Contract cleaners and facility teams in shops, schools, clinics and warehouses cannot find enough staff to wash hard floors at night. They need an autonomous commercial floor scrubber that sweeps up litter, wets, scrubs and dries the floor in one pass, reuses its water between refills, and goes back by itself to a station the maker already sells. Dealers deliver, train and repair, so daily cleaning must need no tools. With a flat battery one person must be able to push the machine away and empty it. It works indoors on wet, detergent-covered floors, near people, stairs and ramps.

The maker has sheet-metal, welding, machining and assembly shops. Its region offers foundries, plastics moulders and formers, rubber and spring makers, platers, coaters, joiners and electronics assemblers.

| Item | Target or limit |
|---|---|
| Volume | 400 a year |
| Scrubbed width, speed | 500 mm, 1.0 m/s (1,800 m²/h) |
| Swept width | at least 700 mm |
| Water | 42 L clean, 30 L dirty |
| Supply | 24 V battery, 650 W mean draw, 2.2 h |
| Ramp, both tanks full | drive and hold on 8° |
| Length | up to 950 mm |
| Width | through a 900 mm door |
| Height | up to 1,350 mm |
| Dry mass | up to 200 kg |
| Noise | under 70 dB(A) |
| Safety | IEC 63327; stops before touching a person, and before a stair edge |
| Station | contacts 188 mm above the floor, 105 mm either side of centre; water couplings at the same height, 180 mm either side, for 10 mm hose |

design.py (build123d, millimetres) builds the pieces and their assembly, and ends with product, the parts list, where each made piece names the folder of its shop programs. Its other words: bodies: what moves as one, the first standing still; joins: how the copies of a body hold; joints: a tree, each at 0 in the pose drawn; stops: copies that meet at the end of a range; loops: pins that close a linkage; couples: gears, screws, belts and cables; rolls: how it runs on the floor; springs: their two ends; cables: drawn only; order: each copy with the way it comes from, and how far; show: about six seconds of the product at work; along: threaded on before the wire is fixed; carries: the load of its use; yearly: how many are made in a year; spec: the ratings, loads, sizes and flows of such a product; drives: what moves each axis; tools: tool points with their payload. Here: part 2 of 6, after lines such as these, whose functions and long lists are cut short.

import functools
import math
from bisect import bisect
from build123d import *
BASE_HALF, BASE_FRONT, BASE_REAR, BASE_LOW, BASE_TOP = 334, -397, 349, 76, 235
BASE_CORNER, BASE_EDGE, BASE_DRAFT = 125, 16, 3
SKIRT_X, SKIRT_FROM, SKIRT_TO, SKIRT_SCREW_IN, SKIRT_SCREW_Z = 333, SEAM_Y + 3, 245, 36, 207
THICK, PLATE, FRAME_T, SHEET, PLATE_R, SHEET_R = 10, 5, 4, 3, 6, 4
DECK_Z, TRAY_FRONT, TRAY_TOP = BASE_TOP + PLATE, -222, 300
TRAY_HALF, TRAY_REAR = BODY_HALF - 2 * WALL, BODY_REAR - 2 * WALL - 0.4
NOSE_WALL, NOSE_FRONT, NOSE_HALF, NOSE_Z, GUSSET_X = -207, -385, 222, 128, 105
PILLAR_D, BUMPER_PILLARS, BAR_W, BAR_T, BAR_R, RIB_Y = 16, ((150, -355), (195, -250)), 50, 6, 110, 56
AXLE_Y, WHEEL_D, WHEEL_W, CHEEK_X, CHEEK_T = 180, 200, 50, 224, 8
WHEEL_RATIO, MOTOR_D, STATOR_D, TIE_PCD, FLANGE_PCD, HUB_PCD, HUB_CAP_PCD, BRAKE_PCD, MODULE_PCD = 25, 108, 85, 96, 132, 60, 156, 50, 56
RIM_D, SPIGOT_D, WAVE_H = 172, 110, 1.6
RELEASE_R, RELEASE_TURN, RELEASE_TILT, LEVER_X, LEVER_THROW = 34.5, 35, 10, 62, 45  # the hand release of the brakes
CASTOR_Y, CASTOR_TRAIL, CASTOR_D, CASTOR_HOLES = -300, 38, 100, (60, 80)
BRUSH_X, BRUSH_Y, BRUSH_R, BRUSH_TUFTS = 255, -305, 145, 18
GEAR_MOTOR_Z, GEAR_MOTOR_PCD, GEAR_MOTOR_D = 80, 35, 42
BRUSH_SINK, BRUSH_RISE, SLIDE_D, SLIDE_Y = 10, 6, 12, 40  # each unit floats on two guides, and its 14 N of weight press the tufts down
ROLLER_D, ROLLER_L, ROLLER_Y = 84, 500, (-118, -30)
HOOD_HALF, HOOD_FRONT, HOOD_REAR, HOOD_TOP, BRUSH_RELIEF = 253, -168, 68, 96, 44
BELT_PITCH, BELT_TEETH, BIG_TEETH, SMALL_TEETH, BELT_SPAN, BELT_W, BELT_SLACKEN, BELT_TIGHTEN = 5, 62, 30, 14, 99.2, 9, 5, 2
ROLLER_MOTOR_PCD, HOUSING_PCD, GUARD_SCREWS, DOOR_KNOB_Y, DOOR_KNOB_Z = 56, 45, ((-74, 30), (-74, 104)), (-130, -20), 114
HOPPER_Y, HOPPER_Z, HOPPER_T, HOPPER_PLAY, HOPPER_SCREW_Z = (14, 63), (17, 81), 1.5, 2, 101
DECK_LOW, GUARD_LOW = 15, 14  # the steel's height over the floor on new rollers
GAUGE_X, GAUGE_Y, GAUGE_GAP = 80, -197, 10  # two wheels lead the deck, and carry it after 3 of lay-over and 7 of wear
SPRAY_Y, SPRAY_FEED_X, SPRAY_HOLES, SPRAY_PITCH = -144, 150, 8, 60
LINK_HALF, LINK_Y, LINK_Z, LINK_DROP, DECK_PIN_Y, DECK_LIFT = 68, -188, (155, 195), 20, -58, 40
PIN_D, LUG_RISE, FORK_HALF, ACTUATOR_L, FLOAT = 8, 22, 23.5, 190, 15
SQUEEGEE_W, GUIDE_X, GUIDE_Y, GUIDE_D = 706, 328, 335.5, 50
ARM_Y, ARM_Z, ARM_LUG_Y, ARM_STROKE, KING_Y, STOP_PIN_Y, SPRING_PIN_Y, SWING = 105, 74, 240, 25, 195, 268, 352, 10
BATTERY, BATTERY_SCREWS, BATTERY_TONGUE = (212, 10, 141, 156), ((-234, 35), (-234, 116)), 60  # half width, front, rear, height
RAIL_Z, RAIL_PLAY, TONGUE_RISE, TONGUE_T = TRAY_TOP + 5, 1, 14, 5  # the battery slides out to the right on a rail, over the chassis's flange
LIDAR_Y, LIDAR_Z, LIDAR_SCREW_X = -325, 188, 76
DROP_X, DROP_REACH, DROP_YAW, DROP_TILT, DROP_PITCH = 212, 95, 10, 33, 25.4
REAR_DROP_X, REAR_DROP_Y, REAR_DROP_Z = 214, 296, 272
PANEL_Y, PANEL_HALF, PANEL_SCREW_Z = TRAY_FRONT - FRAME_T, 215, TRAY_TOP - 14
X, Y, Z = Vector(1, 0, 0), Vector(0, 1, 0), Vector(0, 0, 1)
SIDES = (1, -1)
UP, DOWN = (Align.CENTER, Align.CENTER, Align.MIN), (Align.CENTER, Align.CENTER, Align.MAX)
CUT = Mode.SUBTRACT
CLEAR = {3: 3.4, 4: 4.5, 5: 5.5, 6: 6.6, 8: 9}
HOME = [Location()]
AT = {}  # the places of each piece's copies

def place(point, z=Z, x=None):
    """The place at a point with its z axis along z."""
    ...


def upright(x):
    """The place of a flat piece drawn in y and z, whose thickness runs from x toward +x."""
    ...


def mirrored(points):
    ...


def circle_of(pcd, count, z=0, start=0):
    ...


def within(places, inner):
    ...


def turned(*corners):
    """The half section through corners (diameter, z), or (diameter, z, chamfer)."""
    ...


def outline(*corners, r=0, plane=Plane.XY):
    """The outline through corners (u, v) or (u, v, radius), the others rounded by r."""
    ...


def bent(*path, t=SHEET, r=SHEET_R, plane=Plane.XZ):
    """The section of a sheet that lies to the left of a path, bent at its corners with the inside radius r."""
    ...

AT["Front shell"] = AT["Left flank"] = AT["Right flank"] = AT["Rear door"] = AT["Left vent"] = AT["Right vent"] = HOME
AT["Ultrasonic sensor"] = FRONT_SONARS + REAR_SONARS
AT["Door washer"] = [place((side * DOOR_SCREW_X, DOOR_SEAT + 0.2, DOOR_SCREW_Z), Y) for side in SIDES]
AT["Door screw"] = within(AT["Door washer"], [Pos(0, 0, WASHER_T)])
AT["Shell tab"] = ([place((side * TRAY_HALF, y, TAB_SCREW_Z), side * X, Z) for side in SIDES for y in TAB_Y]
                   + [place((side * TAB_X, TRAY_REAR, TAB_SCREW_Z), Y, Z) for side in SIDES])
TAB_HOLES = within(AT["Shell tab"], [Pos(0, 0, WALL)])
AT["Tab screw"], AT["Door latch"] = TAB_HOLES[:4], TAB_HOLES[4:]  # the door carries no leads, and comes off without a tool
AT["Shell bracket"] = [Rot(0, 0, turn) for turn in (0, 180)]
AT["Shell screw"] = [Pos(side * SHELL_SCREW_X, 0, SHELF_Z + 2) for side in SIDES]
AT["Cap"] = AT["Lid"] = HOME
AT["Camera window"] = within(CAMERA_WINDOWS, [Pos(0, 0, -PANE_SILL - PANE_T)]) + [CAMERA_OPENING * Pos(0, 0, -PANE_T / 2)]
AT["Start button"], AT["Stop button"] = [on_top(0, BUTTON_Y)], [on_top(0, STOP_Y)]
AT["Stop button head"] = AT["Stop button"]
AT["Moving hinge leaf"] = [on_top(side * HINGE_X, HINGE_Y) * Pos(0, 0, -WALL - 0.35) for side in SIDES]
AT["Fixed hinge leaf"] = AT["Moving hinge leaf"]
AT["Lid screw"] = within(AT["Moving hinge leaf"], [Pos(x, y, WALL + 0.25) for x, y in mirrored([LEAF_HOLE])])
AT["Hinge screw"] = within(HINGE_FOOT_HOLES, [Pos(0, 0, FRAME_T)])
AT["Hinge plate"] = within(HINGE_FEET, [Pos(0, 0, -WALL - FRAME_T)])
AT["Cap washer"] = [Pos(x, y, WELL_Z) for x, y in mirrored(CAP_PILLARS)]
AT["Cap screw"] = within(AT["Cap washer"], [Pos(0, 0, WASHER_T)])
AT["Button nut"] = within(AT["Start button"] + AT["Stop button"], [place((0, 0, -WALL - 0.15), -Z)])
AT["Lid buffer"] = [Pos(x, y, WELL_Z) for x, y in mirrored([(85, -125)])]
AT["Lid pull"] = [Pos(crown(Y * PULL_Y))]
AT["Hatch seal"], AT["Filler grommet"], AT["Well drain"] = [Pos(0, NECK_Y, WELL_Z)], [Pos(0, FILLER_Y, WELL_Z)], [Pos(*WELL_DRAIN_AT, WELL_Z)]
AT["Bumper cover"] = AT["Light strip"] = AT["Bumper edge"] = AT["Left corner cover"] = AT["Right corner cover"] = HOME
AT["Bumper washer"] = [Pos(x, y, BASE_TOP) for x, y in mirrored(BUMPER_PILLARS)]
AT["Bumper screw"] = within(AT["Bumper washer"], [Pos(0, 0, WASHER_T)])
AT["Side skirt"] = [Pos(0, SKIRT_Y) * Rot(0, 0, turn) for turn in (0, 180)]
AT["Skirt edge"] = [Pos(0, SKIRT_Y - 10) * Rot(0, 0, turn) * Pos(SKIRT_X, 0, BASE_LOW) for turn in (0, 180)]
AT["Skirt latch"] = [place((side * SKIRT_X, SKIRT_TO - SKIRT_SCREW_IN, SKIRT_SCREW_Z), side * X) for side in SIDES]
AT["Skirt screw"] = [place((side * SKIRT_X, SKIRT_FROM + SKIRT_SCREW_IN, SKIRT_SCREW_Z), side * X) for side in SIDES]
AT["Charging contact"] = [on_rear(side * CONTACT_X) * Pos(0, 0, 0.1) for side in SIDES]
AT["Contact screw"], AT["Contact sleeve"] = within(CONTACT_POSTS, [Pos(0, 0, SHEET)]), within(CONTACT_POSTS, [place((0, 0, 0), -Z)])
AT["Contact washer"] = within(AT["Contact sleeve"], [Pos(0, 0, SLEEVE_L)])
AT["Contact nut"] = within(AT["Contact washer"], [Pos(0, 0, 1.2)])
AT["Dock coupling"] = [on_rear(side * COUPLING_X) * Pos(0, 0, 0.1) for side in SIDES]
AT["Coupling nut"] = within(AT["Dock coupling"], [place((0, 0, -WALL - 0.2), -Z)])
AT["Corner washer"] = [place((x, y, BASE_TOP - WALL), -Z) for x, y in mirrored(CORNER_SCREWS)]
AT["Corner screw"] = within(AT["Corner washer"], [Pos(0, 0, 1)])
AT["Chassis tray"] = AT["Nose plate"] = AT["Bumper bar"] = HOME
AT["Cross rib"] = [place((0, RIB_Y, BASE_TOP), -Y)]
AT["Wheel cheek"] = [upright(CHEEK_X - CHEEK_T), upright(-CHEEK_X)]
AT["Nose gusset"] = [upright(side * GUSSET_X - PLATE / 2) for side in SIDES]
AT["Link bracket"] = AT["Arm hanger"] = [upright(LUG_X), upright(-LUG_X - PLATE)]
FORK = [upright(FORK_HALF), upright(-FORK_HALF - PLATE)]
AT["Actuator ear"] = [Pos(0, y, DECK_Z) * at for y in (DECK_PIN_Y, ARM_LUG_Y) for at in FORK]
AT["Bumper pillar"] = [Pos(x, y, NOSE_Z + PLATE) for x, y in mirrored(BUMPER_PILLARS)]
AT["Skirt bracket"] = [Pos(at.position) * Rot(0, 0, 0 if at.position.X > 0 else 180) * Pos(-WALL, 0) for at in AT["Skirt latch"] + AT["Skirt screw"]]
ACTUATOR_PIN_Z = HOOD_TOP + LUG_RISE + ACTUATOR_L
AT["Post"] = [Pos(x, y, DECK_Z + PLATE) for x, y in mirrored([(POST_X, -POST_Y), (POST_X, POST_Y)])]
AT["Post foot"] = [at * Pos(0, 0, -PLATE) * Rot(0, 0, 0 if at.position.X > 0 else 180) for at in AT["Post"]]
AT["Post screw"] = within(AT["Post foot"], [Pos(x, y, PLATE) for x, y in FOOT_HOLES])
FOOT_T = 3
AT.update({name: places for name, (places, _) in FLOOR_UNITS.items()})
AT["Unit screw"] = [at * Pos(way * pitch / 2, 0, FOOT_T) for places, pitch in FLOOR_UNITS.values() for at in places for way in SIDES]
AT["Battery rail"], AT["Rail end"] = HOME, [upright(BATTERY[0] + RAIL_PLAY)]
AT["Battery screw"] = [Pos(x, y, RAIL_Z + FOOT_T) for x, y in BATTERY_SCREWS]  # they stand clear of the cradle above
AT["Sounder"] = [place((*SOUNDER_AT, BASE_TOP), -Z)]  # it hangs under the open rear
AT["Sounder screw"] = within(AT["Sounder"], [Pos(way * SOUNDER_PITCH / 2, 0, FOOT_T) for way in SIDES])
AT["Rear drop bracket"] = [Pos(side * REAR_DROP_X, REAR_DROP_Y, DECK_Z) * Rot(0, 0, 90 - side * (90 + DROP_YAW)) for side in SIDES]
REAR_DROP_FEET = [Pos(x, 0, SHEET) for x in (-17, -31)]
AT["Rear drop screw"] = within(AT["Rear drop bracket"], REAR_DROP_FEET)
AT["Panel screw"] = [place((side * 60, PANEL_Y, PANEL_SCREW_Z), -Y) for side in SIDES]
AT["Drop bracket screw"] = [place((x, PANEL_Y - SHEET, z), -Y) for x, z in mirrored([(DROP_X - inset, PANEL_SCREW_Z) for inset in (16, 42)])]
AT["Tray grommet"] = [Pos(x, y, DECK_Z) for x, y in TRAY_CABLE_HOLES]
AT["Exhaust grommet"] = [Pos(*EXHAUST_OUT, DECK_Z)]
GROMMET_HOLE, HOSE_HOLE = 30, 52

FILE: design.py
def make_chassis_tray():
    side_to, front_half, rear_half = 150, 262, 135
    edge = TRAY_HALF - PLATE - PLATE_R
    front, rear = TRAY_FRONT + PLATE + PLATE_R, TRAY_REAR - PLATE - PLATE_R
    with BuildPart() as tray:
        with BuildSketch(Plane.XY.offset(BASE_TOP)):
            add(outline((0, front), (edge, front), (edge, 200, 20), (250, 290, 30), (rear_half + 15, rear), (0, rear)))
            mirror(about=Plane.YZ)
            with Locations((0, rear)):  # way for the suction hose and two drain hoses
                RectangleRounded(76, 108, 20, mode=CUT)
            with Locations((0, DECK_PIN_Y + 19), (0, ARM_LUG_Y - 19)):  # ways for the actuators
                RectangleRounded(2 * FORK_HALF, 94, 5, mode=CUT)
        extrude(amount=PLATE)
        side = bent((edge - 5, BASE_TOP), (TRAY_HALF, BASE_TOP), (TRAY_HALF, TRAY_TOP), t=PLATE, r=PLATE_R, plane=Plane.XZ.offset(-side_to))
        back = bent((rear - 5, BASE_TOP), (TRAY_REAR, BASE_TOP), (TRAY_REAR, TRAY_TOP), t=PLATE, r=PLATE_R, plane=Plane.YZ.offset(50))
        extrude(side, side_to - front - 10)
        extrude(back, rear_half - 50)
        mirror(about=Plane.YZ)
        extrude(bent((TRAY_FRONT, TRAY_TOP), (TRAY_FRONT, BASE_TOP), (front + 5, BASE_TOP), t=PLATE, r=PLATE_R, plane=Plane.YZ), front_half, both=True)
        with Locations(*AT["Post screw"], *AT["Unit screw"], *AT["Corner screw"], *TAB_HOLES, *AT["Panel screw"], *AT["Drop bracket screw"], *AT["Rear drop screw"], *AT["Sounder screw"]):
            Hole(5 / 2, 13)
        with Locations(*AT["Tray grommet"]):
            Hole(GROMMET_HOLE / 2, 12)
        with Locations(*AT["Exhaust grommet"]):
            Hole(HOSE_HOLE / 2, 12)
    return tray.part


def make_battery_rail():
    """A channel that guides the battery, with a leg under its open end."""
    (half, front, rear, _), floor, leg = BATTERY, RAIL_Z - FRAME_T, BATTERY_SCREWS[0][0] - 22
    near, far = front - RAIL_PLAY - FRAME_T, rear + RAIL_PLAY + FRAME_T
    with BuildPart() as rail:
        extrude(bent((near, RAIL_Z + 22), (near, floor), (far, floor), (far, RAIL_Z + 22), t=FRAME_T, plane=Plane.YZ), half + RAIL_PLAY, both=True)
        extrude(bent((-half, RAIL_Z), (leg, RAIL_Z), (leg, DECK_Z), t=FRAME_T, plane=Plane.XZ.offset(-(front + rear) / 2)), (rear - front) / 2 - 12, both=True)
        with Locations(*AT["Battery screw"]):
            Hole(5 / 2, 10)
    return rail.part


def make_rail_end():
    """It carries the rail's far end, and holds the battery down by its tongue."""
    _, front, rear, _ = BATTERY
    with BuildPart() as end:
        extrude(outline((front, DECK_Z), (rear, DECK_Z), (rear, RAIL_Z + 30, 6), (front, RAIL_Z + 30, 6)), FRAME_T)
        with BuildSketch():
            with Locations(((front + rear) / 2, RAIL_Z + TONGUE_RISE)):
                RectangleRounded(BATTERY_TONGUE + 3, TONGUE_T + 1, 1)
        extrude(amount=FRAME_T, mode=CUT)
    return end.part


AT["Castor plate"] = AT["Castor fork"] = [Pos(0, CASTOR_Y, NOSE_Z)]
AT["Castor wheel"] = [place((0, CASTOR_Y + CASTOR_TRAIL, CASTOR_D / 2), X)]
CASTOR_BOLTS = [Pos(x, CASTOR_Y + y) for x, y in mirrored([(CASTOR_HOLES[0] / 2, way * CASTOR_HOLES[1] / 2) for way in SIDES])]
AT["Castor screw"] = within(CASTOR_BOLTS, [place((0, 0, NOSE_Z - 3), -Z)])
AT["Castor nut"] = within(CASTOR_BOLTS, [Pos(0, 0, NOSE_Z + PLATE)])
AT["Lidar stand screw"] = [Pos(side * LIDAR_SCREW_X, LIDAR_Y, NOSE_Z + PLATE + SHEET) for side in SIDES]
BRUSHES = [Pos(side * BRUSH_X, BRUSH_Y) * Rot(0, 0, 90 - 90 * side) for side in SIDES]
SLIDE_SPOTS = [Pos(0, way * SLIDE_Y) for way in SIDES]
AT["Brush guide"] = within(within(BRUSHES, SLIDE_SPOTS), [Pos(0, 0, NOSE_Z)])
AT["Brush bracket screw"] = within(AT["Brush guide"], [Pos(0, 0, PLATE)])
AT["Nose grommet"], NOSE_HOLE = [Pos(-140, -275, NOSE_Z + PLATE)], 20


def make_nose_plate():
    """Its floor follows the bumper bar round both corners, and backs it all the way."""
    half, corner, heel = BAR_X + BAR_T / 2, BAR_R + BAR_T / 2, NOSE_WALL - PLATE - PLATE_R
    with BuildPart() as nose:
        extrude(outline((-half, NOSE_FRONT, corner), (half, NOSE_FRONT, corner), (half, heel), (-half, heel), plane=Plane.XY.offset(NOSE_Z)), PLATE)
        extrude(bent((heel - 5, NOSE_Z), (NOSE_WALL, NOSE_Z), (NOSE_WALL, BASE_TOP), t=PLATE, r=PLATE_R, plane=Plane.YZ), NOSE_HALF, both=True)
        with Locations(*AT["Bumper pillar"]):
            Hole(8 / 2, 8)
        with Locations(*AT["Castor nut"]):
            Hole(CLEAR[8] / 2, 8)
        with Locations(*AT["Brush bracket screw"]):
            Hole(CLEAR[6] / 2, 8)
        with Locations(*BRUSHES):
            Hole(GEAR_MOTOR_D / 2 + 3)
        with Locations(*AT["Lidar stand screw"]):
            Hole(5 / 2, 12)
        with Locations(*AT["Nose grommet"]):
            Hole(NOSE_HOLE / 2, 8)
    return nose.part


BAR_X, BAR_FRONT, BAR_Z = BASE_HALF - BASE_CORNER + BAR_R, NOSE_FRONT + BAR_T / 2, NOSE_Z + PLATE + BAR_W / 2


def make_bumper_bar():
    with BuildPart() as bar:
        with BuildLine(Plane.XY.offset(BAR_Z)) as path:
            FilletPolyline((BAR_X, NOSE_WALL), (BAR_X, BAR_FRONT), (-BAR_X, BAR_FRONT), (-BAR_X, NOSE_WALL), radius=BAR_R)
        with BuildSketch(Plane.XZ.offset(-NOSE_WALL)):
            with Locations((BAR_X, BAR_Z)):
                Rectangle(BAR_T, BAR_W)
        sweep(path=path.wire())
    return bar.part


def make_cross_rib():
    half = TRAY_HALF - PLATE - PLATE_R
    with BuildPart() as rib:
        extrude(outline((-half, 0), (-half, -20), (70 - half, -50, 20), (half - 70, -50, 20), (half, -20), (half, 0)), CHEEK_T)
    return rib.part


def make_nose_gusset():
    wall, floor = NOSE_WALL - PLATE, NOSE_Z + PLATE
    with BuildPart() as gusset:
        extrude(outline((wall - 125, floor), (wall - 12, floor), (wall, floor + 12), (wall, floor + 88), (wall - 14, floor + 88), (wall - 125, floor + 10)), PLATE)
    return gusset.part


def make_wheel_cheek():
    with BuildPart() as cheek:
        extrude(outline((AXLE_Y - 80, BASE_TOP), (AXLE_Y - 80, 78, 30), (AXLE_Y - 48, 28, 20), (AXLE_Y + 48, 28, 20), (AXLE_Y + 80, 78, 30), (AXLE_Y + 80, 135, 30),
                        (AXLE_Y + 56, 200, 30), (AXLE_Y + 56, BASE_TOP)), CHEEK_T)
        with Locations((AXLE_Y, WHEEL_D / 2)):
            Hole(SPIGOT_D / 2 + 0.15)
            with PolarLocations(FLANGE_PCD / 2, 6, 90):
                Hole(6 / 2)
    return cheek.part


def make_link_bracket():
    with BuildPart() as bracket:
        extrude(outline((NOSE_WALL, BASE_TOP - 14), (NOSE_WALL, LINK_Z[0] - 14), (LINK_Y + 15, LINK_Z[0] - 14, 12), (LINK_Y + 15, LINK_Z[1] + 16, 10),
                        (LINK_Y + 40, BASE_TOP), (NOSE_WALL + 14, BASE_TOP)), PLATE)
        with Locations(*[(LINK_Y, z) for z in LINK_Z]):
            Hole(PIN_D / 2)
    return bracket.part


def make_arm_hanger():
    with BuildPart() as hanger:
        extrude(outline((ARM_Y - 15, BASE_TOP), (ARM_Y - 15, ARM_Z - 15, 12), (ARM_Y + 15, ARM_Z - 15, 12), (ARM_Y + 55, BASE_TOP)), PLATE)
        with Locations((ARM_Y, ARM_Z)):
            Hole(PIN_D / 2)
    return hanger.part


def make_actuator_ear():
    rise = ACTUATOR_PIN_Z - DECK_Z
    top = rise + 2 * FLOAT + 15
    with BuildPart() as ear:
        extrude(outline((-32, 0), (32, 0), (14, top, 10), (-14, top, 10)), PLATE)
        with BuildSketch():  # at work the actuator runs on until its pin stands in the middle of this slot, and the load floats on its own weight
            with Locations((0, rise + FLOAT + 0.2)):
                SlotCenterToCenter(2 * FLOAT, PIN_D + 0.4, rotation=90)
        extrude(amount=PLATE, mode=CUT)
    return ear.part


def make_skirt_bracket():
    """Its tapped face lies at x = 0, and its top is welded under the chassis."""
    top = BASE_TOP - SKIRT_SCREW_Z
    with BuildPart() as bracket:
        extrude(bent((0, -14), (0, 22), (-66, 22), t=PLATE, r=PLATE_R, plane=Plane.XY.offset(-10)), 10 + top)
        extrude(outline((-34, top + 1), (-34, 10, 4), (5, 10), (5, top + 1), plane=Plane.XZ), 30, both=True, mode=CUT)
        extrude(outline((-70, -11), (-30, -11), (-44, 2, 6), (-70, 2), plane=Plane.XZ), 30, both=True, mode=CUT)
        with Locations(place((0, 0, 0), X)):
            Hole(5 / 2, 6)
    return bracket.part


def make_castor_plate():
    with BuildPart() as plate:
        with BuildSketch():
            RectangleRounded(85, 100, 8)
            with GridLocations(*CASTOR_HOLES, 2, 2):
                Circle(CLEAR[8] / 2, mode=CUT)
        extrude(amount=-3)
        Cylinder(32, 8, align=DOWN)
    return plate.part


def make_castor_fork():
    axle = CASTOR_D / 2 - NOSE_Z
    with BuildPart() as fork:
        with Locations((0, 0, -8.1)):
            Cylinder(32, 8, align=DOWN)
        leg = outline((-22, -15), (-14, -40), (CASTOR_TRAIL - 8, axle - 12, 8), (CASTOR_TRAIL + 14, axle - 12, 8), (CASTOR_TRAIL + 8, -40), (22, -15), plane=Plane.YZ)
        for x in (20, -22.5):
            extrude(Pos(x, 0) * leg, 2.5)
        with Locations((0, CASTOR_TRAIL, axle)):
            Cylinder(5, 52, rotation=(0, 90, 0))
    return fork.part


def make_castor_wheel():
    with BuildPart() as wheel:
        revolve(turned((10.1, -19.8), (28, -19.8), (28, -8), (72, -8), (76, -16), (CASTOR_D, -16, 4), (CASTOR_D, 16, 4), (76, 16), (72, 8), (28, 8), (28, 19.8), (10.1, 19.8)), Axis.Z)
    return wheel.part


# ---------------------------------------------------------------- wheel units; z runs outward from the cheek's outer face
# The faces between reducer, shield, housing and cover are closed with liquid sealant

UNITS = [place((side * CHEEK_X, AXLE_Y, WHEEL_D / 2), side * X, Z) for side in SIDES]
SHIELD_Z, STACK_Z, HOUSING_Z, BRAKE_Z, COVER_Z, OUTPUT_Z, RIM_Z = -20, -44.5, -68, -70, -128, 46, 11
BEARING_Z = (-23, -63)
for name in ("Reducer case", "Reducer input", "Reducer output", "End shield", "Motor housing", "Stator", "Rotor", "Rotor hub", "Rotor shaft", "Brake body", "Brake disc",
             "Drive module", "Drive cover", "Wheel hub", "Tyre", "Hub cap"):
    AT[name] = UNITS
AT["Motor bearing inner"] = AT["Motor bearing outer"] = within(UNITS, [Pos(0, 0, z) for z in BEARING_Z])
AT["Wave washer"] = within(UNITS, [Pos(0, 0, BEARING_Z[0] + 9)])
AT["Encoder magnet"] = within(UNITS, [Pos(0, 0, -109)])
REVERSED = [Rot(180, 0, 0)]
TIE_HOLES, BRAKE_HOLES, MODULE_HOLES = circle_of(TIE_PCD, 4, HOUSING_Z - 4, 45), circle_of(BRAKE_PCD, 3, BRAKE_Z - 32, 60), circle_of(MODULE_PCD, 3, COVER_Z, 60)
AT["Tie screw"], AT["Brake screw"], AT["Module screw"] = (within(UNITS, within(holes, REVERSED)) for holes in (TIE_HOLES, BRAKE_HOLES, MODULE_HOLES))
AT["Flange screw"] = within(UNITS, circle_of(FLANGE_PCD, 6, 8))
AT["Wheel screw"] = within(UNITS, circle_of(HUB_PCD, 6, OUTPUT_Z + 6))
AT["Hub cap screw"] = within(UNITS, circle_of(HUB_CAP_PCD, 8, RIM_Z + WHEEL_W + 2))
LEAD_R, GLAND_R = 35, 25
AT["Drive grommet"] = within(UNITS, [Pos(GLAND_R, 0, COVER_Z) * REVERSED[0]])
# A stirrup pivots on each brake and lifts its pressure plate when a Bowden cable pulls its eye
STIRRUP, ADJUSTER = Rot(0, 0, RELEASE_TURN) * Pos(0, 0, BRAKE_Z - 20), Rot(0, 0, RELEASE_TURN) * Pos(RELEASE_R, 0, COVER_Z) * REVERSED[0]
AT["Brake stirrup"], AT["Cable adjuster"] = within(UNITS, [STIRRUP]), within(UNITS, [ADJUSTER])


def d_bore(d, flat, z, length):
    """A bore with a flat toward +x."""
    with BuildSketch(Plane.XY.offset(z)) as bore:
        Circle(d / 2)
        with Locations((flat - d / 2, 0)):
            Rectangle(d, d, align=(Align.MIN, Align.CENTER), mode=CUT)
    return Solid.extrude(bore.sketch.face(), Z * length)


def make_reducer_case():
    with BuildPart() as case:
        revolve(turned((24.4, -5), (60, -5), (60, -8, 0.5), (SPIGOT_D, -8, 1), (SPIGOT_D, 0), (148, 0), (148, 8, 1), (112, 8), (112, 40, 2), (80.2, 40), (80.2, 19.5), (24.4, 19.5)), Axis.Z)
        with PolarLocations(FLANGE_PCD / 2, 6):
            Hole(CLEAR[6] / 2)
        with Locations(*circle_of(TIE_PCD, 4, -8, 45)):
            Hole(5 / 2, 12)
    return case.part


def make_reducer_input():
    with BuildPart() as sun:
        with Locations((0, 0, -4)):
            Cylinder(12, 23.5, align=UP)
        add(d_bore(10, 9, -4, 17), mode=CUT)
    return sun.part


def make_reducer_output():
    with BuildPart() as carrier:
        revolve(turned((0, 20), (80, 20), (80, OUTPUT_Z, 0.5), (39.96, OUTPUT_Z), (39.96, OUTPUT_Z + 5, 0.5), (0, OUTPUT_Z + 5)), Axis.Z)
        with Locations(*circle_of(HUB_PCD, 6, OUTPUT_Z)):
            Hole(8 / 2, 16)
    return carrier.part


def make_end_shield():
    seat = BEARING_Z[0]
    with BuildPart() as shield:
        revolve(turned((32, seat, 0.5), (STATOR_D - 0.05, seat, 0.5), (STATOR_D - 0.05, SHIELD_Z), (MOTOR_D, SHIELD_Z, 0.5), (MOTOR_D, -8, 0.5), (59.95, -8), (59.95, -5.2, 0.5),
                       (26, -5.2), (26, seat + 9 + WAVE_H), (32, seat + 9 + WAVE_H)), Axis.Z)
        with PolarLocations(TIE_PCD / 2, 4, 45):
            Hole(CLEAR[5] / 2)
    return shield.part


def make_motor_housing():
    seat = BEARING_Z[1]
    with BuildPart() as housing:
        revolve(turned((27, BRAKE_Z), (79.9, BRAKE_Z, 0.5), (79.9, HOUSING_Z), (MOTOR_D, HOUSING_Z, 0.5), (MOTOR_D, SHIELD_Z, 0.5), (STATOR_D, SHIELD_Z, 0.5), (STATOR_D, STACK_Z),
                       (81, STACK_Z), (81, seat + 9), (32, seat + 9, 0.5), (32, seat), (27, seat)), Axis.Z)
        with PolarLocations(TIE_PCD / 2, 4, 45):
            Hole(CLEAR[5] / 2)
        with PolarLocations(BRAKE_PCD / 2, 3, 60):
            Hole(4 / 2)
        with Locations((LEAD_R, 0)):
            Hole(3)
    return housing.part


def make_stator():
    with BuildPart() as stator:
        with Locations((0, 0, STACK_Z)):
            Cylinder(STATOR_D / 2 - 0.025, 13, align=UP)
        revolve(turned((64, STACK_Z - 5.5, 1.5), (79, STACK_Z - 5.5, 1.5), (79, STACK_Z + 18.5, 1.5), (64, STACK_Z + 18.5, 1.5)), Axis.Z)
        Hole(63 / 2)
    return stator.part


def make_rotor():
    with BuildPart() as rotor:
        with BuildSketch(Plane.XY.offset(STACK_Z - 1)):
            Circle(61.8 / 2)
            Circle(51 / 2, mode=CUT)
            with PolarLocations(61.8 / 2, 20):
                Rectangle(4, 1.5, mode=CUT)
        extrude(amount=15)
    return rotor.part


def make_rotor_hub():
    low = STACK_Z - 3
    with BuildPart() as hub:
        revolve(turned((18, low, 0.5), (55, low), (55, low + 2), (50.96, low + 2), (50.96, low + 17, 0.5), (18, low + 17, 0.5)), Axis.Z)
    return hub.part


SHAFT_FLATS = [(10, 9, -6, 11), (8, 7, -106, -72)]  # diameter, thickness over the flat, from, to


def make_rotor_shaft():
    front, rear = BEARING_Z
    with BuildPart() as shaft:
        revolve(turned((0, -106), (7.98, -106, 0.5), (7.98, rear - 3), (15, rear - 3, 0.5), (15, rear + 9), (20, rear + 9), (20, STACK_Z - 3), (18.04, STACK_Z - 3), (18.04, front, 0.5),
                       (15, front), (15, front + 12, 0.5), (9.96, front + 12), (9.96, 11, 0.5), (0, 11)), Axis.Z)
        for d, over, start, end in SHAFT_FLATS:
            with Locations((over - d / 2 - 0.02, 0, start)):
                Box(3, d, end - start, align=(Align.MIN, Align.CENTER, Align.MIN), mode=CUT)
    return shaft.part


def make_brake_body():
    with BuildPart() as brake:
        revolve(turned((20, BRAKE_Z), (60, BRAKE_Z), (60, BRAKE_Z - 32, 1), (20, BRAKE_Z - 32), (20, BRAKE_Z - 10.1), (43, BRAKE_Z - 10.1), (43, BRAKE_Z - 4.9), (20, BRAKE_Z - 4.9)), Axis.Z)
        with Locations(*BRAKE_HOLES):
            Hole(CLEAR[4] / 2)
        with Locations(*[STIRRUP * place((0, side * 30, 0), Y * side) for side in SIDES]):
            Hole(4.1 / 2, 2.1)
    return brake.part


def make_brake_stirrup():
    with BuildPart() as stirrup:
        with BuildSketch():
            Circle(35)
            Circle(31.5, mode=CUT)
            with Locations((-3, 0)):
                Rectangle(40, 80, align=(Align.MAX, Align.CENTER), mode=CUT)
            with Locations((RELEASE_R, 0)):
                RectangleRounded(6, 10, 2)
        extrude(amount=2.5, both=True)
        with Locations(*[place((0, side * 28, 0), Y * side) for side in SIDES]):
            Cylinder(2, 5, align=UP)
    return stirrup.part


def make_cable_adjuster():
    with BuildPart() as adjuster:
        with BuildSketch():
            RegularPolygon(5.5, 6, major_radius=False)
        extrude(amount=5)
        revolve(turned((0, -4), (8, -4, 0.5), (8, 14, 0.5), (0, 14)), Axis.Z)
        Hole(4.2 / 2)
    return adjuster.part


def make_brake_disc():
    with BuildPart() as disc:
        revolve(turned((0, BRAKE_Z - 3), (18, BRAKE_Z - 3), (18, BRAKE_Z - 5), (42, BRAKE_Z - 5), (42, BRAKE_Z - 10), (18, BRAKE_Z - 10), (18, BRAKE_Z - 18), (0, BRAKE_Z - 18)), Axis.Z)
        add(d_bore(8, 7, BRAKE_Z - 20, 20), mode=CUT)
    return disc.part


def make_drive_module():
    """Heat plate, board and encoder chip, with notches for the cable and the brake release."""
    inside = COVER_Z + 4
    with BuildPart() as module:
        revolve(turned((0, inside), (70, inside), (70, inside + 8), (50, inside + 8), (50, inside + 10.4), (74, inside + 10.4), (74, inside + 12), (0, inside + 12)), Axis.Z)
        with Locations((0, 0, inside + 12)):
            Box(6, 6, 1.5, align=UP)
        with Locations((GLAND_R + 6, 0, inside)):
            Box(36, 22, 30, mode=CUT)
        with Locations(ADJUSTER):
            Hole(5)
        with Locations(*MODULE_HOLES):
            Hole(3 / 2, 11)
    return module.part


def make_drive_cover():
    with BuildPart() as cover:
        revolve(turned((0, COVER_Z), (86, COVER_Z, 1.5), (86, HOUSING_Z - 4), (MOTOR_D, HOUSING_Z - 4, 0.5), (MOTOR_D, HOUSING_Z, 0.5), (80, HOUSING_Z, 0.5),
                       (80, COVER_Z + 4), (0, COVER_Z + 4)), Axis.Z)
        with Locations(*TIE_HOLES):
            Hole(CLEAR[5] / 2, 5)
        with Locations(*MODULE_HOLES):
            Hole(CLEAR[3] / 2, 5)
        with Locations((GLAND_R, 0, COVER_Z)):
            Hole(14 / 2, 5)
        with Locations(ADJUSTER):
            Hole(8 / 2, 5)
    return cover.part


def make_wheel_hub():
    outer = RIM_Z + WHEEL_W
    with BuildPart() as hub:
        revolve(turned((156, RIM_Z, 0.5), (RIM_D, RIM_Z, 1), (RIM_D, outer, 1), (140, outer, 0.5), (140, OUTPUT_Z + 6), (40, OUTPUT_Z + 6), (40, OUTPUT_Z, 0.5), (156, OUTPUT_Z)), Axis.Z)
        with PolarLocations(HUB_PCD / 2, 6):
            Hole(CLEAR[8] / 2)
        with Locations(*circle_of(HUB_CAP_PCD, 8, outer)):
            Hole(4 / 2, 8)
            Hole(3.3 / 2, 10.5)
    return hub.part


def make_tyre():
    with BuildPart() as tyre:
        revolve(turned((RIM_D + 0.1, RIM_Z), (WHEEL_D, RIM_Z, 3), (WHEEL_D, RIM_Z + WHEEL_W, 3), (RIM_D + 0.1, RIM_Z + WHEEL_W)), Axis.Z)
    return tyre.part


def make_hub_cap():
    with BuildPart() as cap:
        with BuildSketch(Plane.XY.offset(RIM_Z + WHEEL_W)):
            Circle(RIM_D / 2 - 1)
            with PolarLocations(HUB_CAP_PCD / 2, 8):
                Circle(CLEAR[4] / 2, mode=CUT)
        extrude(amount=2)
    return cap.part


# ---------------------------------------------------------------- side brushes and low sensors

BRUSH_HUB_Z, BRUSH_DISC_Z, SET_SCREW_Z, BRUSH_PIN_Z, BRUSH_BORE, COLLAR_D, HUB_D = 61, 42, 67, 54, 20, 36, 26
SLIDE_LOW, SLIDE_TOP = GEAR_MOTOR_Z - SHEET, NOSE_Z - BRUSH_RISE - 1
SLIDE_L = NOSE_Z - SLIDE_LOW + 1 + BRUSH_SINK
AT["Brush bracket"] = AT["Brush hub"] = AT["Side brush"] = BRUSHES
AT["Brush motor"] = AT["Brush motor shaft"] = within(BRUSHES, [Pos(0, 0, GEAR_MOTOR_Z)])
AT["Brush motor screw"] = within(BRUSHES, within(circle_of(GEAR_MOTOR_PCD, 4, GEAR_MOTOR_Z - SHEET, 45), REVERSED))
AT["Brush bush"] = within(within(BRUSHES, SLIDE_SPOTS), [place((0, 0, SLIDE_LOW), -Z), Pos(0, 0, SLIDE_TOP)])
HUB_PIN_HOLE = 7  # wider than the pin, which must find it unseen
AT["Brush pin"] = within(BRUSHES, [place((COLLAR_D / 2, 0, BRUSH_PIN_Z), X, Y)])  # it is pulled out sideways under the bumper, and the brush drops off its hub
AT["Hub set screw"] = within(BRUSHES, [place((3 + 8, 0, SET_SCREW_Z), X)])


def make_brush_bracket():
    """It carries the motor on its lower leg, and slides on bushes in both."""
    web, tip, prongs = -36, 28, 13
    with BuildPart() as bracket:
        extrude(bent((prongs, SLIDE_TOP), (web, SLIDE_TOP), (web, SLIDE_LOW), (tip, SLIDE_LOW)), SLIDE_Y + 12, both=True)
        Hole(22.3 / 2)
        with PolarLocations(GEAR_MOTOR_PCD / 2, 4, 45):
            Hole(CLEAR[4] / 2, GEAR_MOTOR_Z + 1)
        with Locations((0, 0, SLIDE_TOP)):
            Hole(GEAR_MOTOR_D / 2 + 1, 5)
        with Locations(*SLIDE_SPOTS):
            Hole(SLIDE_D / 2 + 1)
    return bracket.part


def make_brush_guide():
    """It hangs under the nose plate, and its head stops the bracket."""
    d = SLIDE_D - 0.2
    with BuildPart() as guide:
        revolve(turned((0, -SLIDE_L - 4), (18, -SLIDE_L - 4, 0.5), (18, -SLIDE_L), (d, -SLIDE_L), (d, 0, 0.5), (6, 0), (6, -14), (5, -14), (5, -18), (0, -19.5)), Axis.Z)
    return guide.part


def make_brush_pin():
    """A sprung ball near its tip keeps it in, and a ring pulls it out."""
    with BuildPart() as pin:
        revolve(turned((0, -COLLAR_D - 7), (5.9, -COLLAR_D - 7, 1), (5.9, 0), (9, 0), (9, 6, 1), (0, 6)), Axis.Z)
        with Locations((1.8, 0, -COLLAR_D - 1.2)):
            Sphere(1.7)
        with Locations((0, 0, 13)):
            Torus(10, 0.8, rotation=(90, 0, 0))
    return pin.part


def make_brush_motor():
    with BuildPart() as motor:
        revolve(turned((8.1, -2.5), (22, -2.5, 0.3), (22, 0), (GEAR_MOTOR_D, 0), (GEAR_MOTOR_D, 49), (40, 50), (41.8, 51), (41.8, 117, 2), (0, 117), (0, 10), (8.1, 10)), Axis.Z)
        with PolarLocations(GEAR_MOTOR_PCD / 2, 4, 45):
            Hole(4 / 2, 8)
    return motor.part


def make_brush_motor_shaft():
    with BuildPart() as shaft:
        revolve(turned((0, -22), (8, -22, 0.5), (8, 9.9), (0, 9.9)), Axis.Z)
        with Locations((3, 0, -6)):
            Box(2, 8, 16, align=(Align.MIN, Align.CENTER, Align.MAX), mode=CUT)
    return shaft.part


def make_brush_hub():
    low, top = BRUSH_PIN_Z - 8, SET_SCREW_Z + 5.5
    with BuildPart() as hub:
        revolve(turned((8.02, low), (BRUSH_BORE - 0.1, low, 1), (BRUSH_BORE - 0.1, BRUSH_HUB_Z), (HUB_D, BRUSH_HUB_Z, 0.5), (HUB_D, top, 0.5), (8.02, top, 0.5)), Axis.Z)
        with Locations(place((0, 0, BRUSH_PIN_Z), X)):
            Hole(HUB_PIN_HOLE / 2)
        with Locations(place((HUB_D / 2, 0, SET_SCREW_Z), X)):
            Hole(5 / 2, HUB_D / 2 - 2)
    return hub.part


def make_side_brush():
    """A disc with tufts that slant down and splay to the floor."""
    with BuildPart() as tuft:
        for r, z, wide, high in ((44, 44, 11, 10), (95, 27, 17, 13), (BRUSH_R - 3, 6.5, 26, 14)):
            with BuildSketch(Plane((r, 0, z), x_dir=Y, z_dir=(0.93, 0, -0.37))):
                RectangleRounded(wide, high, high / 2.5)
        loft(ruled=True)
    with BuildPart() as brush:
        revolve(turned((BRUSH_BORE, BRUSH_HUB_Z, 0.5), (COLLAR_D, BRUSH_HUB_Z), (COLLAR_D, BRUSH_DISC_Z + 7), (104, BRUSH_DISC_Z + 7), (104, 36), (66, 36), (62, BRUSH_DISC_Z),
                       (BRUSH_BORE, BRUSH_DISC_Z)), Axis.Z)
        with PolarLocations(0, BRUSH_TUFTS):
            add(tuft.part)
        with Locations(place((0, 0, BRUSH_PIN_Z), X)):
            Hole(6 / 2)
    return brush.part


AT["Lidar stand"] = [Pos(0, LIDAR_Y)]
AT["Lidar"] = [Pos(0, LIDAR_Y, LIDAR_Z)]
LIDAR_HOLES = [Pos(x, y) for x, y in ((22, 20), (-22, 20), (0, -22))]
AT["Lidar screw"] = within(AT["Lidar"], within(LIDAR_HOLES, [place((0, 0, -SHEET), -Z)]))


def make_lidar_stand():
    floor, top, leg = NOSE_Z + PLATE, LIDAR_Z - SHEET, 52
    with BuildPart() as stand:
        extrude(bent((-LIDAR_SCREW_X - 12, floor), (-leg, floor), (-leg, top), (leg, top), (leg, floor), (LIDAR_SCREW_X + 12, floor)), 34, both=True)
        with Locations(*LIDAR_HOLES):
            Hole(CLEAR[4] / 2)
        with Locations(*mirrored([(LIDAR_SCREW_X, 0)])):
            Hole(CLEAR[5] / 2)
    return stand.part


def make_lidar():
    with BuildPart() as lidar:
        with BuildSketch():
            RectangleRounded(60, 60, 6)
        extrude(amount=40)
        revolve(turned((0, 40), (60, 40), (60, 52), (56, 53), (48, 80), (50, 81), (50, 87, 2), (0, 87)), Axis.Z)
        with Locations(*LIDAR_HOLES):
            Hole(4 / 2, 8)
    return lidar.part


# The drop sensors look down through the lidar's slot at the floor 490 ahead of the castor and just outside each tyre's track; a stop from 1 m/s takes 330
DROP_WAY = (-Y).rotate(Axis.Z, DROP_YAW)
DROP_SEAT = Vector(DROP_X, PANEL_Y) + DROP_WAY * DROP_REACH
DROP_HOLES, DROP_T = [Pos(0, way * DROP_PITCH / 2) for way in SIDES], 12
AT["Drop bracket"] = [Pos(0, 0, PANEL_SCREW_Z) * Rot(0, turn, 0) for turn in (0, 180)]
DROP_SEATS = [place(DROP_SEAT, Z.cross(DROP_WAY), DROP_WAY) * Rot(0, 0, side * DROP_TILT) for side in SIDES]
# Two more look down through the slot at the rear, over the raised squeegee, at the floor 530 behind the axle
REAR_DROP_SEATS = [place((0, 0, REAR_DROP_Z - DECK_Z), X, side * Y) * Rot(0, 0, -side * DROP_TILT) for side in SIDES]
AT["Drop sensor"] = [at * seat for at, seat in zip(AT["Drop bracket"] + AT["Rear drop bracket"], DROP_SEATS + REAR_DROP_SEATS)]
AT["Drop sensor screw"] = within(within(AT["Drop sensor"], DROP_HOLES), [Pos(0, 0, DROP_T)])


def make_drop_bracket():
    """It serves on either side, turned over."""
    tip, high = DROP_SEAT + DROP_WAY * 14, 34
    with BuildPart() as bracket:
        extrude(bent((tip.X, tip.Y), (DROP_X, PANEL_Y), (DROP_X - 52, PANEL_Y), plane=Plane.XY), high / 2, both=True)
        with Locations(*within(DROP_SEATS, DROP_HOLES)):
            Hole(3 / 2, 5)
        with Locations(*[Pos(0, 0, -PANEL_SCREW_Z) * at for at in AT["Drop bracket screw"][:2]]):
            Hole(CLEAR[5] / 2, 5)
    return bracket.part


def make_rear_drop_bracket():
    """It serves on either side, turned round."""
    with BuildPart() as bracket:
        extrude(bent((-38, 0), (0, 0), (0, REAR_DROP_Z - DECK_Z + 18)), 14, both=True)
        with Locations(*within(REAR_DROP_SEATS, DROP_HOLES)):
            Hole(3 / 2, 5)
        with Locations(*REAR_DROP_FEET):
            Hole(CLEAR[5] / 2, 5)
    return bracket.part


def make_drop_sensor():
    """It lies on its side and looks along x."""
    with BuildPart() as sensor:
        with BuildSketch():
            with Locations((6, 0)):
                RectangleRounded(20, 32, 2)
            with Locations(*DROP_HOLES):
                Circle(3.2 / 2, mode=CUT)
        extrude(amount=DROP_T)
        with Locations(*[place((16, way * 5, DROP_T / 2), X) for way in SIDES]):
            Hole(4, 1)
    return sensor.part


def unit_foot(pitch, wide, screw=5):
    """The foot of a bought unit, with a hole at each end."""
    with BuildSketch() as foot:
        RectangleRounded(pitch + 14, wide, 4)
        with GridLocations(pitch, 0, 2, 1):
            Circle(CLEAR[screw] / 2, mode=CUT)
    return Solid.extrude(foot.face(), Z * FOOT_T)


# ---------------------------------------------------------------- scrub deck

ROLLER_Z = ROLLER_D / 2
BIG_R, SMALL_R = (teeth * BELT_PITCH / (2 * math.pi) for teeth in (BIG_TEETH, SMALL_TEETH))

BELT_LEAN = math.asin((BIG_R - SMALL_R) / BELT_SPAN)
BELT_RUN = BELT_SPAN * math.cos(BELT_LEAN)
BELT_STEP = (2 * BELT_RUN + BIG_R * (math.pi + 2 * BELT_LEAN) + SMALL_R * (math.pi - 2 * BELT_LEAN)) / BELT_TEETH
# Each pulley stands so that a groove meets a tooth of the belt
SMALL_TURN = math.degrees(math.pi / 2 - BELT_LEAN - (23 * BELT_STEP - BELT_RUN) / SMALL_R)
BIG_TURN = math.degrees(math.pi / 2 - BELT_LEAN + 10 * BELT_STEP / BIG_R)

# The drive end and the idler end of each roller: z runs outward from the side plate's inner face, x points up
DRIVE_ENDS, IDLER_ENDS = ([place((side * HOOD_HALF, y, ROLLER_Z), side * X, Z) for y in ROLLER_Y] for side in (-1, 1))
MOTOR_ENDS = within(DRIVE_ENDS, [Pos(BELT_SPAN, 0)])
PULLEY_Z, STUB_END, CROSS_PIN_Z, HOUSING_SPIGOT, HOUSING_D, RETAINER_T, GUARD_GAP = 19, 39, -12, 36, 54, 1, 40
AT["Deck hood"] = AT["Hopper"] = AT["Hopper rail"] = AT["Spray bar"] = HOME
AT["Drive plate"], AT["Idler door"], AT["Door bar"] = [upright(-HOOD_HALF - PLATE)], [upright(HOOD_HALF)], [upright(HOOD_HALF - THICK)]
AT["Deck lug"] = AT["Link bracket"]
AT["Gauge lug"] = [upright(GAUGE_X - THICK), upright(-GAUGE_X)]
LUG_HOLE = PIN_D + 0.2  # drilled before welding, with play for the jig
AT["Actuator lug"] = [Pos(0, y, HOOD_TOP) * at for y in (DECK_PIN_Y, ARM_LUG_Y) for at in FORK]
AT["Roller housing"] = DRIVE_ENDS + IDLER_ENDS
AT["Roller bearing inner"] = AT["Roller bearing outer"] = within(AT["Roller housing"], [Pos(0, 0, PLATE)])
AT["Roller clip"] = AT["Bearing retainer"] = within(AT["Roller housing"], [Pos(0, 0, PLATE + 10)])
AT["Housing screw"] = within(AT["Roller housing"], circle_of(HOUSING_PCD, 3, PLATE + 10 + RETAINER_T))
AT["Drive stub"] = AT["Scrub roller"] = within(DRIVE_ENDS, [Rot(0, 0, BIG_TURN)])
AT["Idler stub"] = IDLER_ENDS
AT["Drive pin"] = within(AT["Drive stub"], [place((0, -18, CROSS_PIN_Z), Y)])
AT["Roller motor"], AT["Roller motor shaft"] = MOTOR_ENDS, within(MOTOR_ENDS, [Rot(0, 0, SMALL_TURN)])
AT["Roller motor screw"] = within(MOTOR_ENDS, circle_of(ROLLER_MOTOR_PCD, 4, PLATE, 45))
AT["Roller pulley"], AT["Motor pulley"] = (within(AT[name], [Pos(0, 0, PULLEY_Z)]) for name in ("Drive stub", "Roller motor shaft"))
AT["Pulley set screw"] = within(AT["Roller pulley"], [place((5 + 6, 0, 4), X)]) + within(AT["Motor pulley"], [place((3 + 6, 0, 4), X)])
AT["Toothed belt"] = within(DRIVE_ENDS, [Pos(0, 0, PULLEY_Z + 10)])
AT["Guard standoff"] = [place((-HOOD_HALF - PLATE, y, z), -X) for y, z in GUARD_SCREWS]
AT["Belt guard"] = [Pos(-HOOD_HALF - PLATE - GUARD_GAP, 0)]
AT["Guard screw"] = within(AT["Guard standoff"], [Pos(0, 0, GUARD_GAP + HOPPER_T)])
AT["Door knob"] = [place((HOOD_HALF + PLATE, y, DOOR_KNOB_Z), X) for y in DOOR_KNOB_Y]
HOPPER_MID, HOPPER_FAR = sum(HOPPER_Y) / 2, HOPPER_PLAY + HOPPER_T - HOOD_HALF
AT["Hopper front"], AT["Hopper end"] = [upright(HOOD_HALF + PLATE)], [upright(HOPPER_FAR - HOPPER_T)]
AT["Hopper screw"] = [place((HOOD_HALF + PLATE + HOPPER_T, HOPPER_MID, HOPPER_SCREW_Z), X)]
SPRAY_Z, SPRAY_HALF = HOOD_TOP - SHEET - 6, 240
AT["Spray plug"] = [place((side * SPRAY_HALF, SPRAY_Y, SPRAY_Z), side * X) for side in SIDES]
AT["Spray nipple"] = [Pos(SPRAY_FEED_X, SPRAY_Y, SPRAY_Z + 6)]
SPRAY_JETS = [place(((k - (SPRAY_HOLES - 1) / 2) * SPRAY_PITCH, SPRAY_Y, SPRAY_Z), Y - Z) * Pos(0, 0, 6) for k in range(SPRAY_HOLES)]


def make_deck_hood():
    with BuildPart() as hood:
        extrude(bent((HOOD_REAR, 24), (HOOD_REAR, HOOD_TOP), (HOOD_FRONT, HOOD_TOP), (HOOD_FRONT, 26), plane=Plane.YZ), HOOD_HALF, both=True)
        with BuildSketch(Plane.XZ.offset(-HOOD_FRONT)):  # its corners clear the side brushes when the deck sinks into a hollow
            add(outline((BRUSH_X - 85, 20), (BRUSH_X - 60, BRUSH_RELIEF, 10), (BRUSH_X + 10, BRUSH_RELIEF), (BRUSH_X + 10, 20)))
            mirror(about=Plane.YZ)
        extrude(amount=PLATE, both=True, mode=CUT)
        with Locations(*AT["Spray nipple"]):
            Hole(13 / 2, 12)
    return hood.part


def side_plate_face(*upper):
    """A side plate with a ramp at its front, its rear and upper corners, and the rollers' seats."""
    with BuildSketch() as face:
        add(outline((HOOD_FRONT - 4, BRUSH_RELIEF + 4, 6), (HOOD_FRONT + 13, 32, 6), (HOOD_FRONT + 30, DECK_LOW, 10), *upper))
        with Locations(*[(y, ROLLER_Z) for y in ROLLER_Y]):
            Circle(HOUSING_SPIGOT / 2 + 0.1, mode=CUT)
            with PolarLocations(HOUSING_PCD / 2, 3, 90):
                Circle(4 / 2, mode=CUT)
    return face.sketch


def make_drive_plate():
    top = ROLLER_Z + BELT_SPAN + 36
    with BuildPart() as plate:
        extrude(side_plate_face((HOOD_REAR, DECK_LOW, 6), (HOOD_REAR, HOOD_TOP + 8, 6), (ROLLER_Y[1] + 40, HOOD_TOP + 8, 8), (ROLLER_Y[1] + 40, top, 24), (ROLLER_Y[0] - 40, top, 24),
                                (HOOD_FRONT - 4, HOOD_TOP + 8, 10)), PLATE)
        with BuildSketch():  # each motor slides in these to tension its belt
            with Locations(*[(y, ROLLER_Z + BELT_SPAN + (BELT_TIGHTEN - BELT_SLACKEN) / 2) for y in ROLLER_Y]):
                SlotCenterToCenter(BELT_TIGHTEN + BELT_SLACKEN, 30.4, rotation=90)
                with PolarLocations(ROLLER_MOTOR_PCD / 2, 4, 45, rotate=False):
                    SlotCenterToCenter(BELT_TIGHTEN + BELT_SLACKEN, CLEAR[5], rotation=90)
        extrude(amount=PLATE, mode=CUT)
        with Locations(*GUARD_SCREWS):
            Hole(5 / 2)
    return plate.part


def make_idler_door():
    """The hopper slides in under its tail."""
    front, top = HOPPER_Y[0] - HOPPER_PLAY, HOPPER_Z[1] + HOPPER_PLAY
    with BuildPart() as door:
        extrude(side_plate_face((front, DECK_LOW, 3), (front, top, HOPPER_PLAY), (HOOD_REAR, top, 3), (HOOD_REAR, HOOD_TOP + 8, 6), (10, DOOR_KNOB_Z + 14, 10),
                                (HOOD_FRONT + 14, DOOR_KNOB_Z + 14, 10), (HOOD_FRONT - 4, HOOD_TOP + 8, 10)), PLATE)
        with Locations(*[(y, DOOR_KNOB_Z) for y in DOOR_KNOB_Y]):
            Hole(CLEAR[6] / 2)
        with Locations((HOPPER_MID, HOPPER_SCREW_Z)):
            Hole(5 / 2)
    return door.part


def make_door_bar():
    front, rear = DOOR_KNOB_Y[0] - 20, DOOR_KNOB_Y[1] + 20
    with BuildPart() as bar:
        extrude(outline((front, HOOD_TOP), (rear, HOOD_TOP), (rear, DOOR_KNOB_Z + 12, 8), (front, DOOR_KNOB_Z + 12, 8)), THICK)
        with Locations(*[(y, DOOR_KNOB_Z) for y in DOOR_KNOB_Y]):
            Hole(6 / 2)
    return bar.part


def make_deck_lug():
    top = LINK_Z[1] - LINK_DROP + 12
    with BuildPart() as lug:
        extrude(outline((DECK_PIN_Y - 30, HOOD_TOP), (DECK_PIN_Y + 40, HOOD_TOP), (DECK_PIN_Y + 13, top, 10), (DECK_PIN_Y - 13, top, 10)), PLATE)
        with Locations(*[(DECK_PIN_Y, z - LINK_DROP) for z in LINK_Z]):
            Hole(PIN_D / 2)
        with Locations((DECK_PIN_Y, HOOD_TOP + LUG_RISE)):  # the actuator's pin goes in through this
            Hole(7)
    return lug.part


def make_gauge_lug():
    axle = GAUGE_GAP + GUIDE_D / 2
    with BuildPart() as lug:
        extrude(outline((HOOD_FRONT, 28), (HOOD_FRONT, HOOD_TOP - 10), (GAUGE_Y - 11, axle + 8, 8), (GAUGE_Y - 11, axle - 11, 8)), THICK)
        with Locations((GAUGE_Y, axle)):
            Hole(6 / 2)
    return lug.part


def make_actuator_lug():
    with BuildPart() as lug:
        extrude(outline((-22, 0), (22, 0), (11, LUG_RISE + 13, 8), (-11, LUG_RISE + 13, 8)), PLATE)
        with Locations((0, LUG_RISE)):
            Hole(LUG_HOLE / 2)
    return lug.part


def make_roller_housing():
    with BuildPart() as housing:
        revolve(turned((27, 0), (HOUSING_SPIGOT - 0.1, 0, 0.5), (HOUSING_SPIGOT - 0.1, PLATE), (HOUSING_D, PLATE, 0.5), (HOUSING_D, PLATE + 10, 0.5),
                       (31.98, PLATE + 10, 0.5), (31.98, PLATE), (27, PLATE)), Axis.Z)
        with PolarLocations(HOUSING_PCD / 2, 3):
            Hole(CLEAR[4] / 2)
    return housing.part


def make_bearing_retainer():
    with BuildPart() as retainer:
        Cylinder(HOUSING_D / 2, RETAINER_T, align=UP)
        Hole(27 / 2)
        with PolarLocations(HOUSING_PCD / 2, 3):
            Hole(CLEAR[4] / 2)
    return retainer.part


def stub_section(end):
    """The nose that enters the roller, a slinger, the bearing's seat and the clip's groove."""
    clip = PLATE + 10
    return turned((0, -33), (19.9, -33, 1.5), (19.9, -2), (30, -2), (30, -0.8), (16, -0.8), (16, PLATE), (12, PLATE), (12, clip), (9, clip), (9, clip + 1.2), (11.97, clip + 1.2),
                  (11.97, end, 0.5), (0, end))


def make_drive_stub():
    with BuildPart() as stub:
        revolve(stub_section(STUB_END), Axis.Z)
        with Locations((5, 0, PULLEY_Z)):
            Box(2, 12, 30, align=(Align.MIN, Align.CENTER, Align.MIN), mode=CUT)
        with Locations(place((0, 0, CROSS_PIN_Z), Y)):
            Hole(5 / 2)
    return stub.part


def make_idler_stub():
    with BuildPart() as stub:
        revolve(stub_section(PULLEY_Z), Axis.Z)
    return stub.part


def make_dowel(d, length):
    """ISO 2338."""
    with BuildPart() as pin:
        revolve(turned((0, 0), (d, 0, 0.5), (d, length, 0.5), (0, length)), Axis.Z)
    return pin.part


def make_scrub_roller():
    """A tube with rows of bristles, a socket in each end and slots for the drive pin."""
    near = ROLLER_L / 2 - HOOD_HALF
    with BuildPart() as roller:
        with BuildSketch(Plane.XY.offset(near)):
            Circle(ROLLER_D / 2)
            with PolarLocations(ROLLER_D / 2, 12, 15):
                Triangle(a=13, b=21, c=21, align=(Align.CENTER, Align.MIN), rotation=90, mode=CUT)
        extrude(amount=-ROLLER_L)
        with Locations((0, 0, near), (0, 0, near - ROLLER_L)):
            Hole(10, 31)
        with Locations((0, 0, near)):
            Box(5.1, 37, 28, mode=CUT)
    return roller.part


def make_roller_motor():
    with BuildPart() as motor:
        revolve(turned((8.1, 3), (30, 3, 0.5), (30, 0), (80, 0, 1), (80, -14), (78, -15), (80, -16), (80, -108), (78, -109), (80, -110), (80, -130, 4), (0, -130), (0, -20), (8.1, -20)), Axis.Z)
        with PolarLocations(ROLLER_MOTOR_PCD / 2, 4, 45):
            Hole(5 / 2, 10)
    return motor.part


def make_roller_motor_shaft():
    with BuildPart() as shaft:
        revolve(turned((0, -19.9), (8, -19.9), (8, STUB_END, 0.5), (0, STUB_END)), Axis.Z)
        with Locations((3, 0, PULLEY_Z - 2)):
            Box(2, 8, 30, align=(Align.MIN, Align.CENTER, Align.MIN), mode=CUT)
    return shaft.part


def make_pulley(teeth, bore, hub):
    """HTD 5M."""
    tips = teeth * BELT_PITCH / math.pi - 1.14
    with BuildPart() as pulley:
        with BuildSketch(Plane.XY.offset(9)):
            Circle(tips / 2)
            with PolarLocations(tips / 2 - 0.55, teeth):
                Circle(1.65, mode=CUT)
        extrude(amount=BELT_W + 2)
        with Locations((0, 0, 8), (0, 0, BELT_W + 11)):
            Cylinder(tips / 2 + 2, 1, align=UP)
        Cylinder(hub / 2, 8, align=UP)
        Hole(bore / 2)
        with Locations(place((hub / 2, 0, 4), X)):
            Hole(4 / 2, hub / 2 - 1)
    return pulley.part


def on_belt(s, h):
    """The point s along the belt's pitch line and h outside it; the large pulley lies at the origin."""
    a, small_wrap = BELT_LEAN, SMALL_R * (math.pi - 2 * BELT_LEAN)
    s %= BELT_STEP * BELT_TEETH
    if s < BELT_RUN:
        return (BIG_R + h) * math.sin(a) + s * math.cos(a), (BIG_R + h) * math.cos(a) - s * math.sin(a)
    if (s := s - BELT_RUN) < small_wrap:
        t = math.pi / 2 - a - s / SMALL_R
        return BELT_SPAN + (SMALL_R + h) * math.cos(t), (SMALL_R + h) * math.sin(t)
    if (s := s - small_wrap) < BELT_RUN:
        return BELT_SPAN + (SMALL_R + h) * math.sin(a) - s * math.cos(a), -(SMALL_R + h) * math.cos(a) - s * math.sin(a)
    t = a - math.pi / 2 - (s - BELT_RUN) / BIG_R
    return (BIG_R + h) * math.cos(t), (BIG_R + h) * math.sin(t)


def make_toothed_belt():
    back, tooth = 1.2, ((-1.4, -0.5), (-0.7, -2.4), (0.7, -2.4), (1.4, -0.5))
    a, b = on_belt(0, back), on_belt(BELT_RUN, back)
    with BuildPart() as belt:
        with BuildSketch():
            with BuildLine():
                Line(a, b)
                ThreePointArc(b, (BELT_SPAN + SMALL_R + back, 0), (b[0], -b[1]))
                Line((b[0], -b[1]), (a[0], -a[1]))
                ThreePointArc((a[0], -a[1]), (-BIG_R - back, 0), a)
            make_face()
            add(outline(*[on_belt(k * BELT_STEP + u, h) for k in range(BELT_TEETH) for u, h in tooth]), mode=CUT)
        extrude(amount=BELT_W)
    return belt.part


def make_belt_guard():
    front, rear, low, high, lip, inset = ROLLER_Y[0] - 37, ROLLER_Y[1] + 38, GUARD_LOW, ROLLER_Z + BELT_SPAN + 32, GUARD_GAP - 1, 5
    with BuildPart() as guard:
        extrude(bent((lip, rear), (-HOPPER_T, rear), (-HOPPER_T, front), (lip, front), t=HOPPER_T, r=2, plane=Plane.XY.offset(low + inset)), high - low - 2 * inset)
        extrude(bent((lip, high), (-HOPPER_T, high), (-HOPPER_T, low), (lip, low), t=HOPPER_T, r=2, plane=Plane.XZ.offset(inset - rear)), rear - front - 2 * inset)
        with Locations(*[place((0, y, z), X) for y, z in GUARD_SCREWS]):
            Hole(CLEAR[5] / 2, 4)
        with Locations(*[(lip, y, low) for y in ROLLER_Y]):  # its lower lip clears the housings
            Box(26, 20, 6, mode=CUT)
    return guard.part


def make_hopper():
    (front, rear), (low, high) = HOPPER_Y, HOPPER_Z
    with BuildPart() as hopper:
        extrude(bent((front, high - 3), (front, low), (rear, low), (rear, high), t=HOPPER_T, r=2, plane=Plane.YZ.offset(HOPPER_FAR)), HOOD_HALF + PLATE - HOPPER_FAR)
        with Locations((0, HOPPER_MID, low)):
            with GridLocations(40, 20, 12, 2):  # drains
                Hole(2, 4)
    return hopper.part


def make_hopper_rail():
    """The hopper slides on it, between its lip and the hood's rear wall."""
    lip, floor = HOPPER_Y[0] - HOPPER_T, HOPPER_Z[0]
    with BuildPart() as rail:
        extrude(bent((HOOD_REAR, floor + 23), (HOOD_REAR, floor), (lip, floor), (lip, floor + 9), t=HOPPER_T, r=2, plane=Plane.YZ), HOOD_HALF - 1, both=True)
        with BuildSketch(Plane.XY.offset(floor)):  # the hopper drains through these
            with Locations((0, HOPPER_MID)):
                with GridLocations(120, 0, 4, 1):
                    RectangleRounded(100, 30, 5)
        extrude(amount=-HOPPER_T, mode=CUT)
    return rail.part


def make_hopper_end():
    (front, rear), (low, high) = HOPPER_Y, HOPPER_Z
    with BuildPart() as end:
        extrude(outline((front, low), (rear, low), (rear, high), (front, high - 3), r=3.5), HOPPER_T)
    return end.part
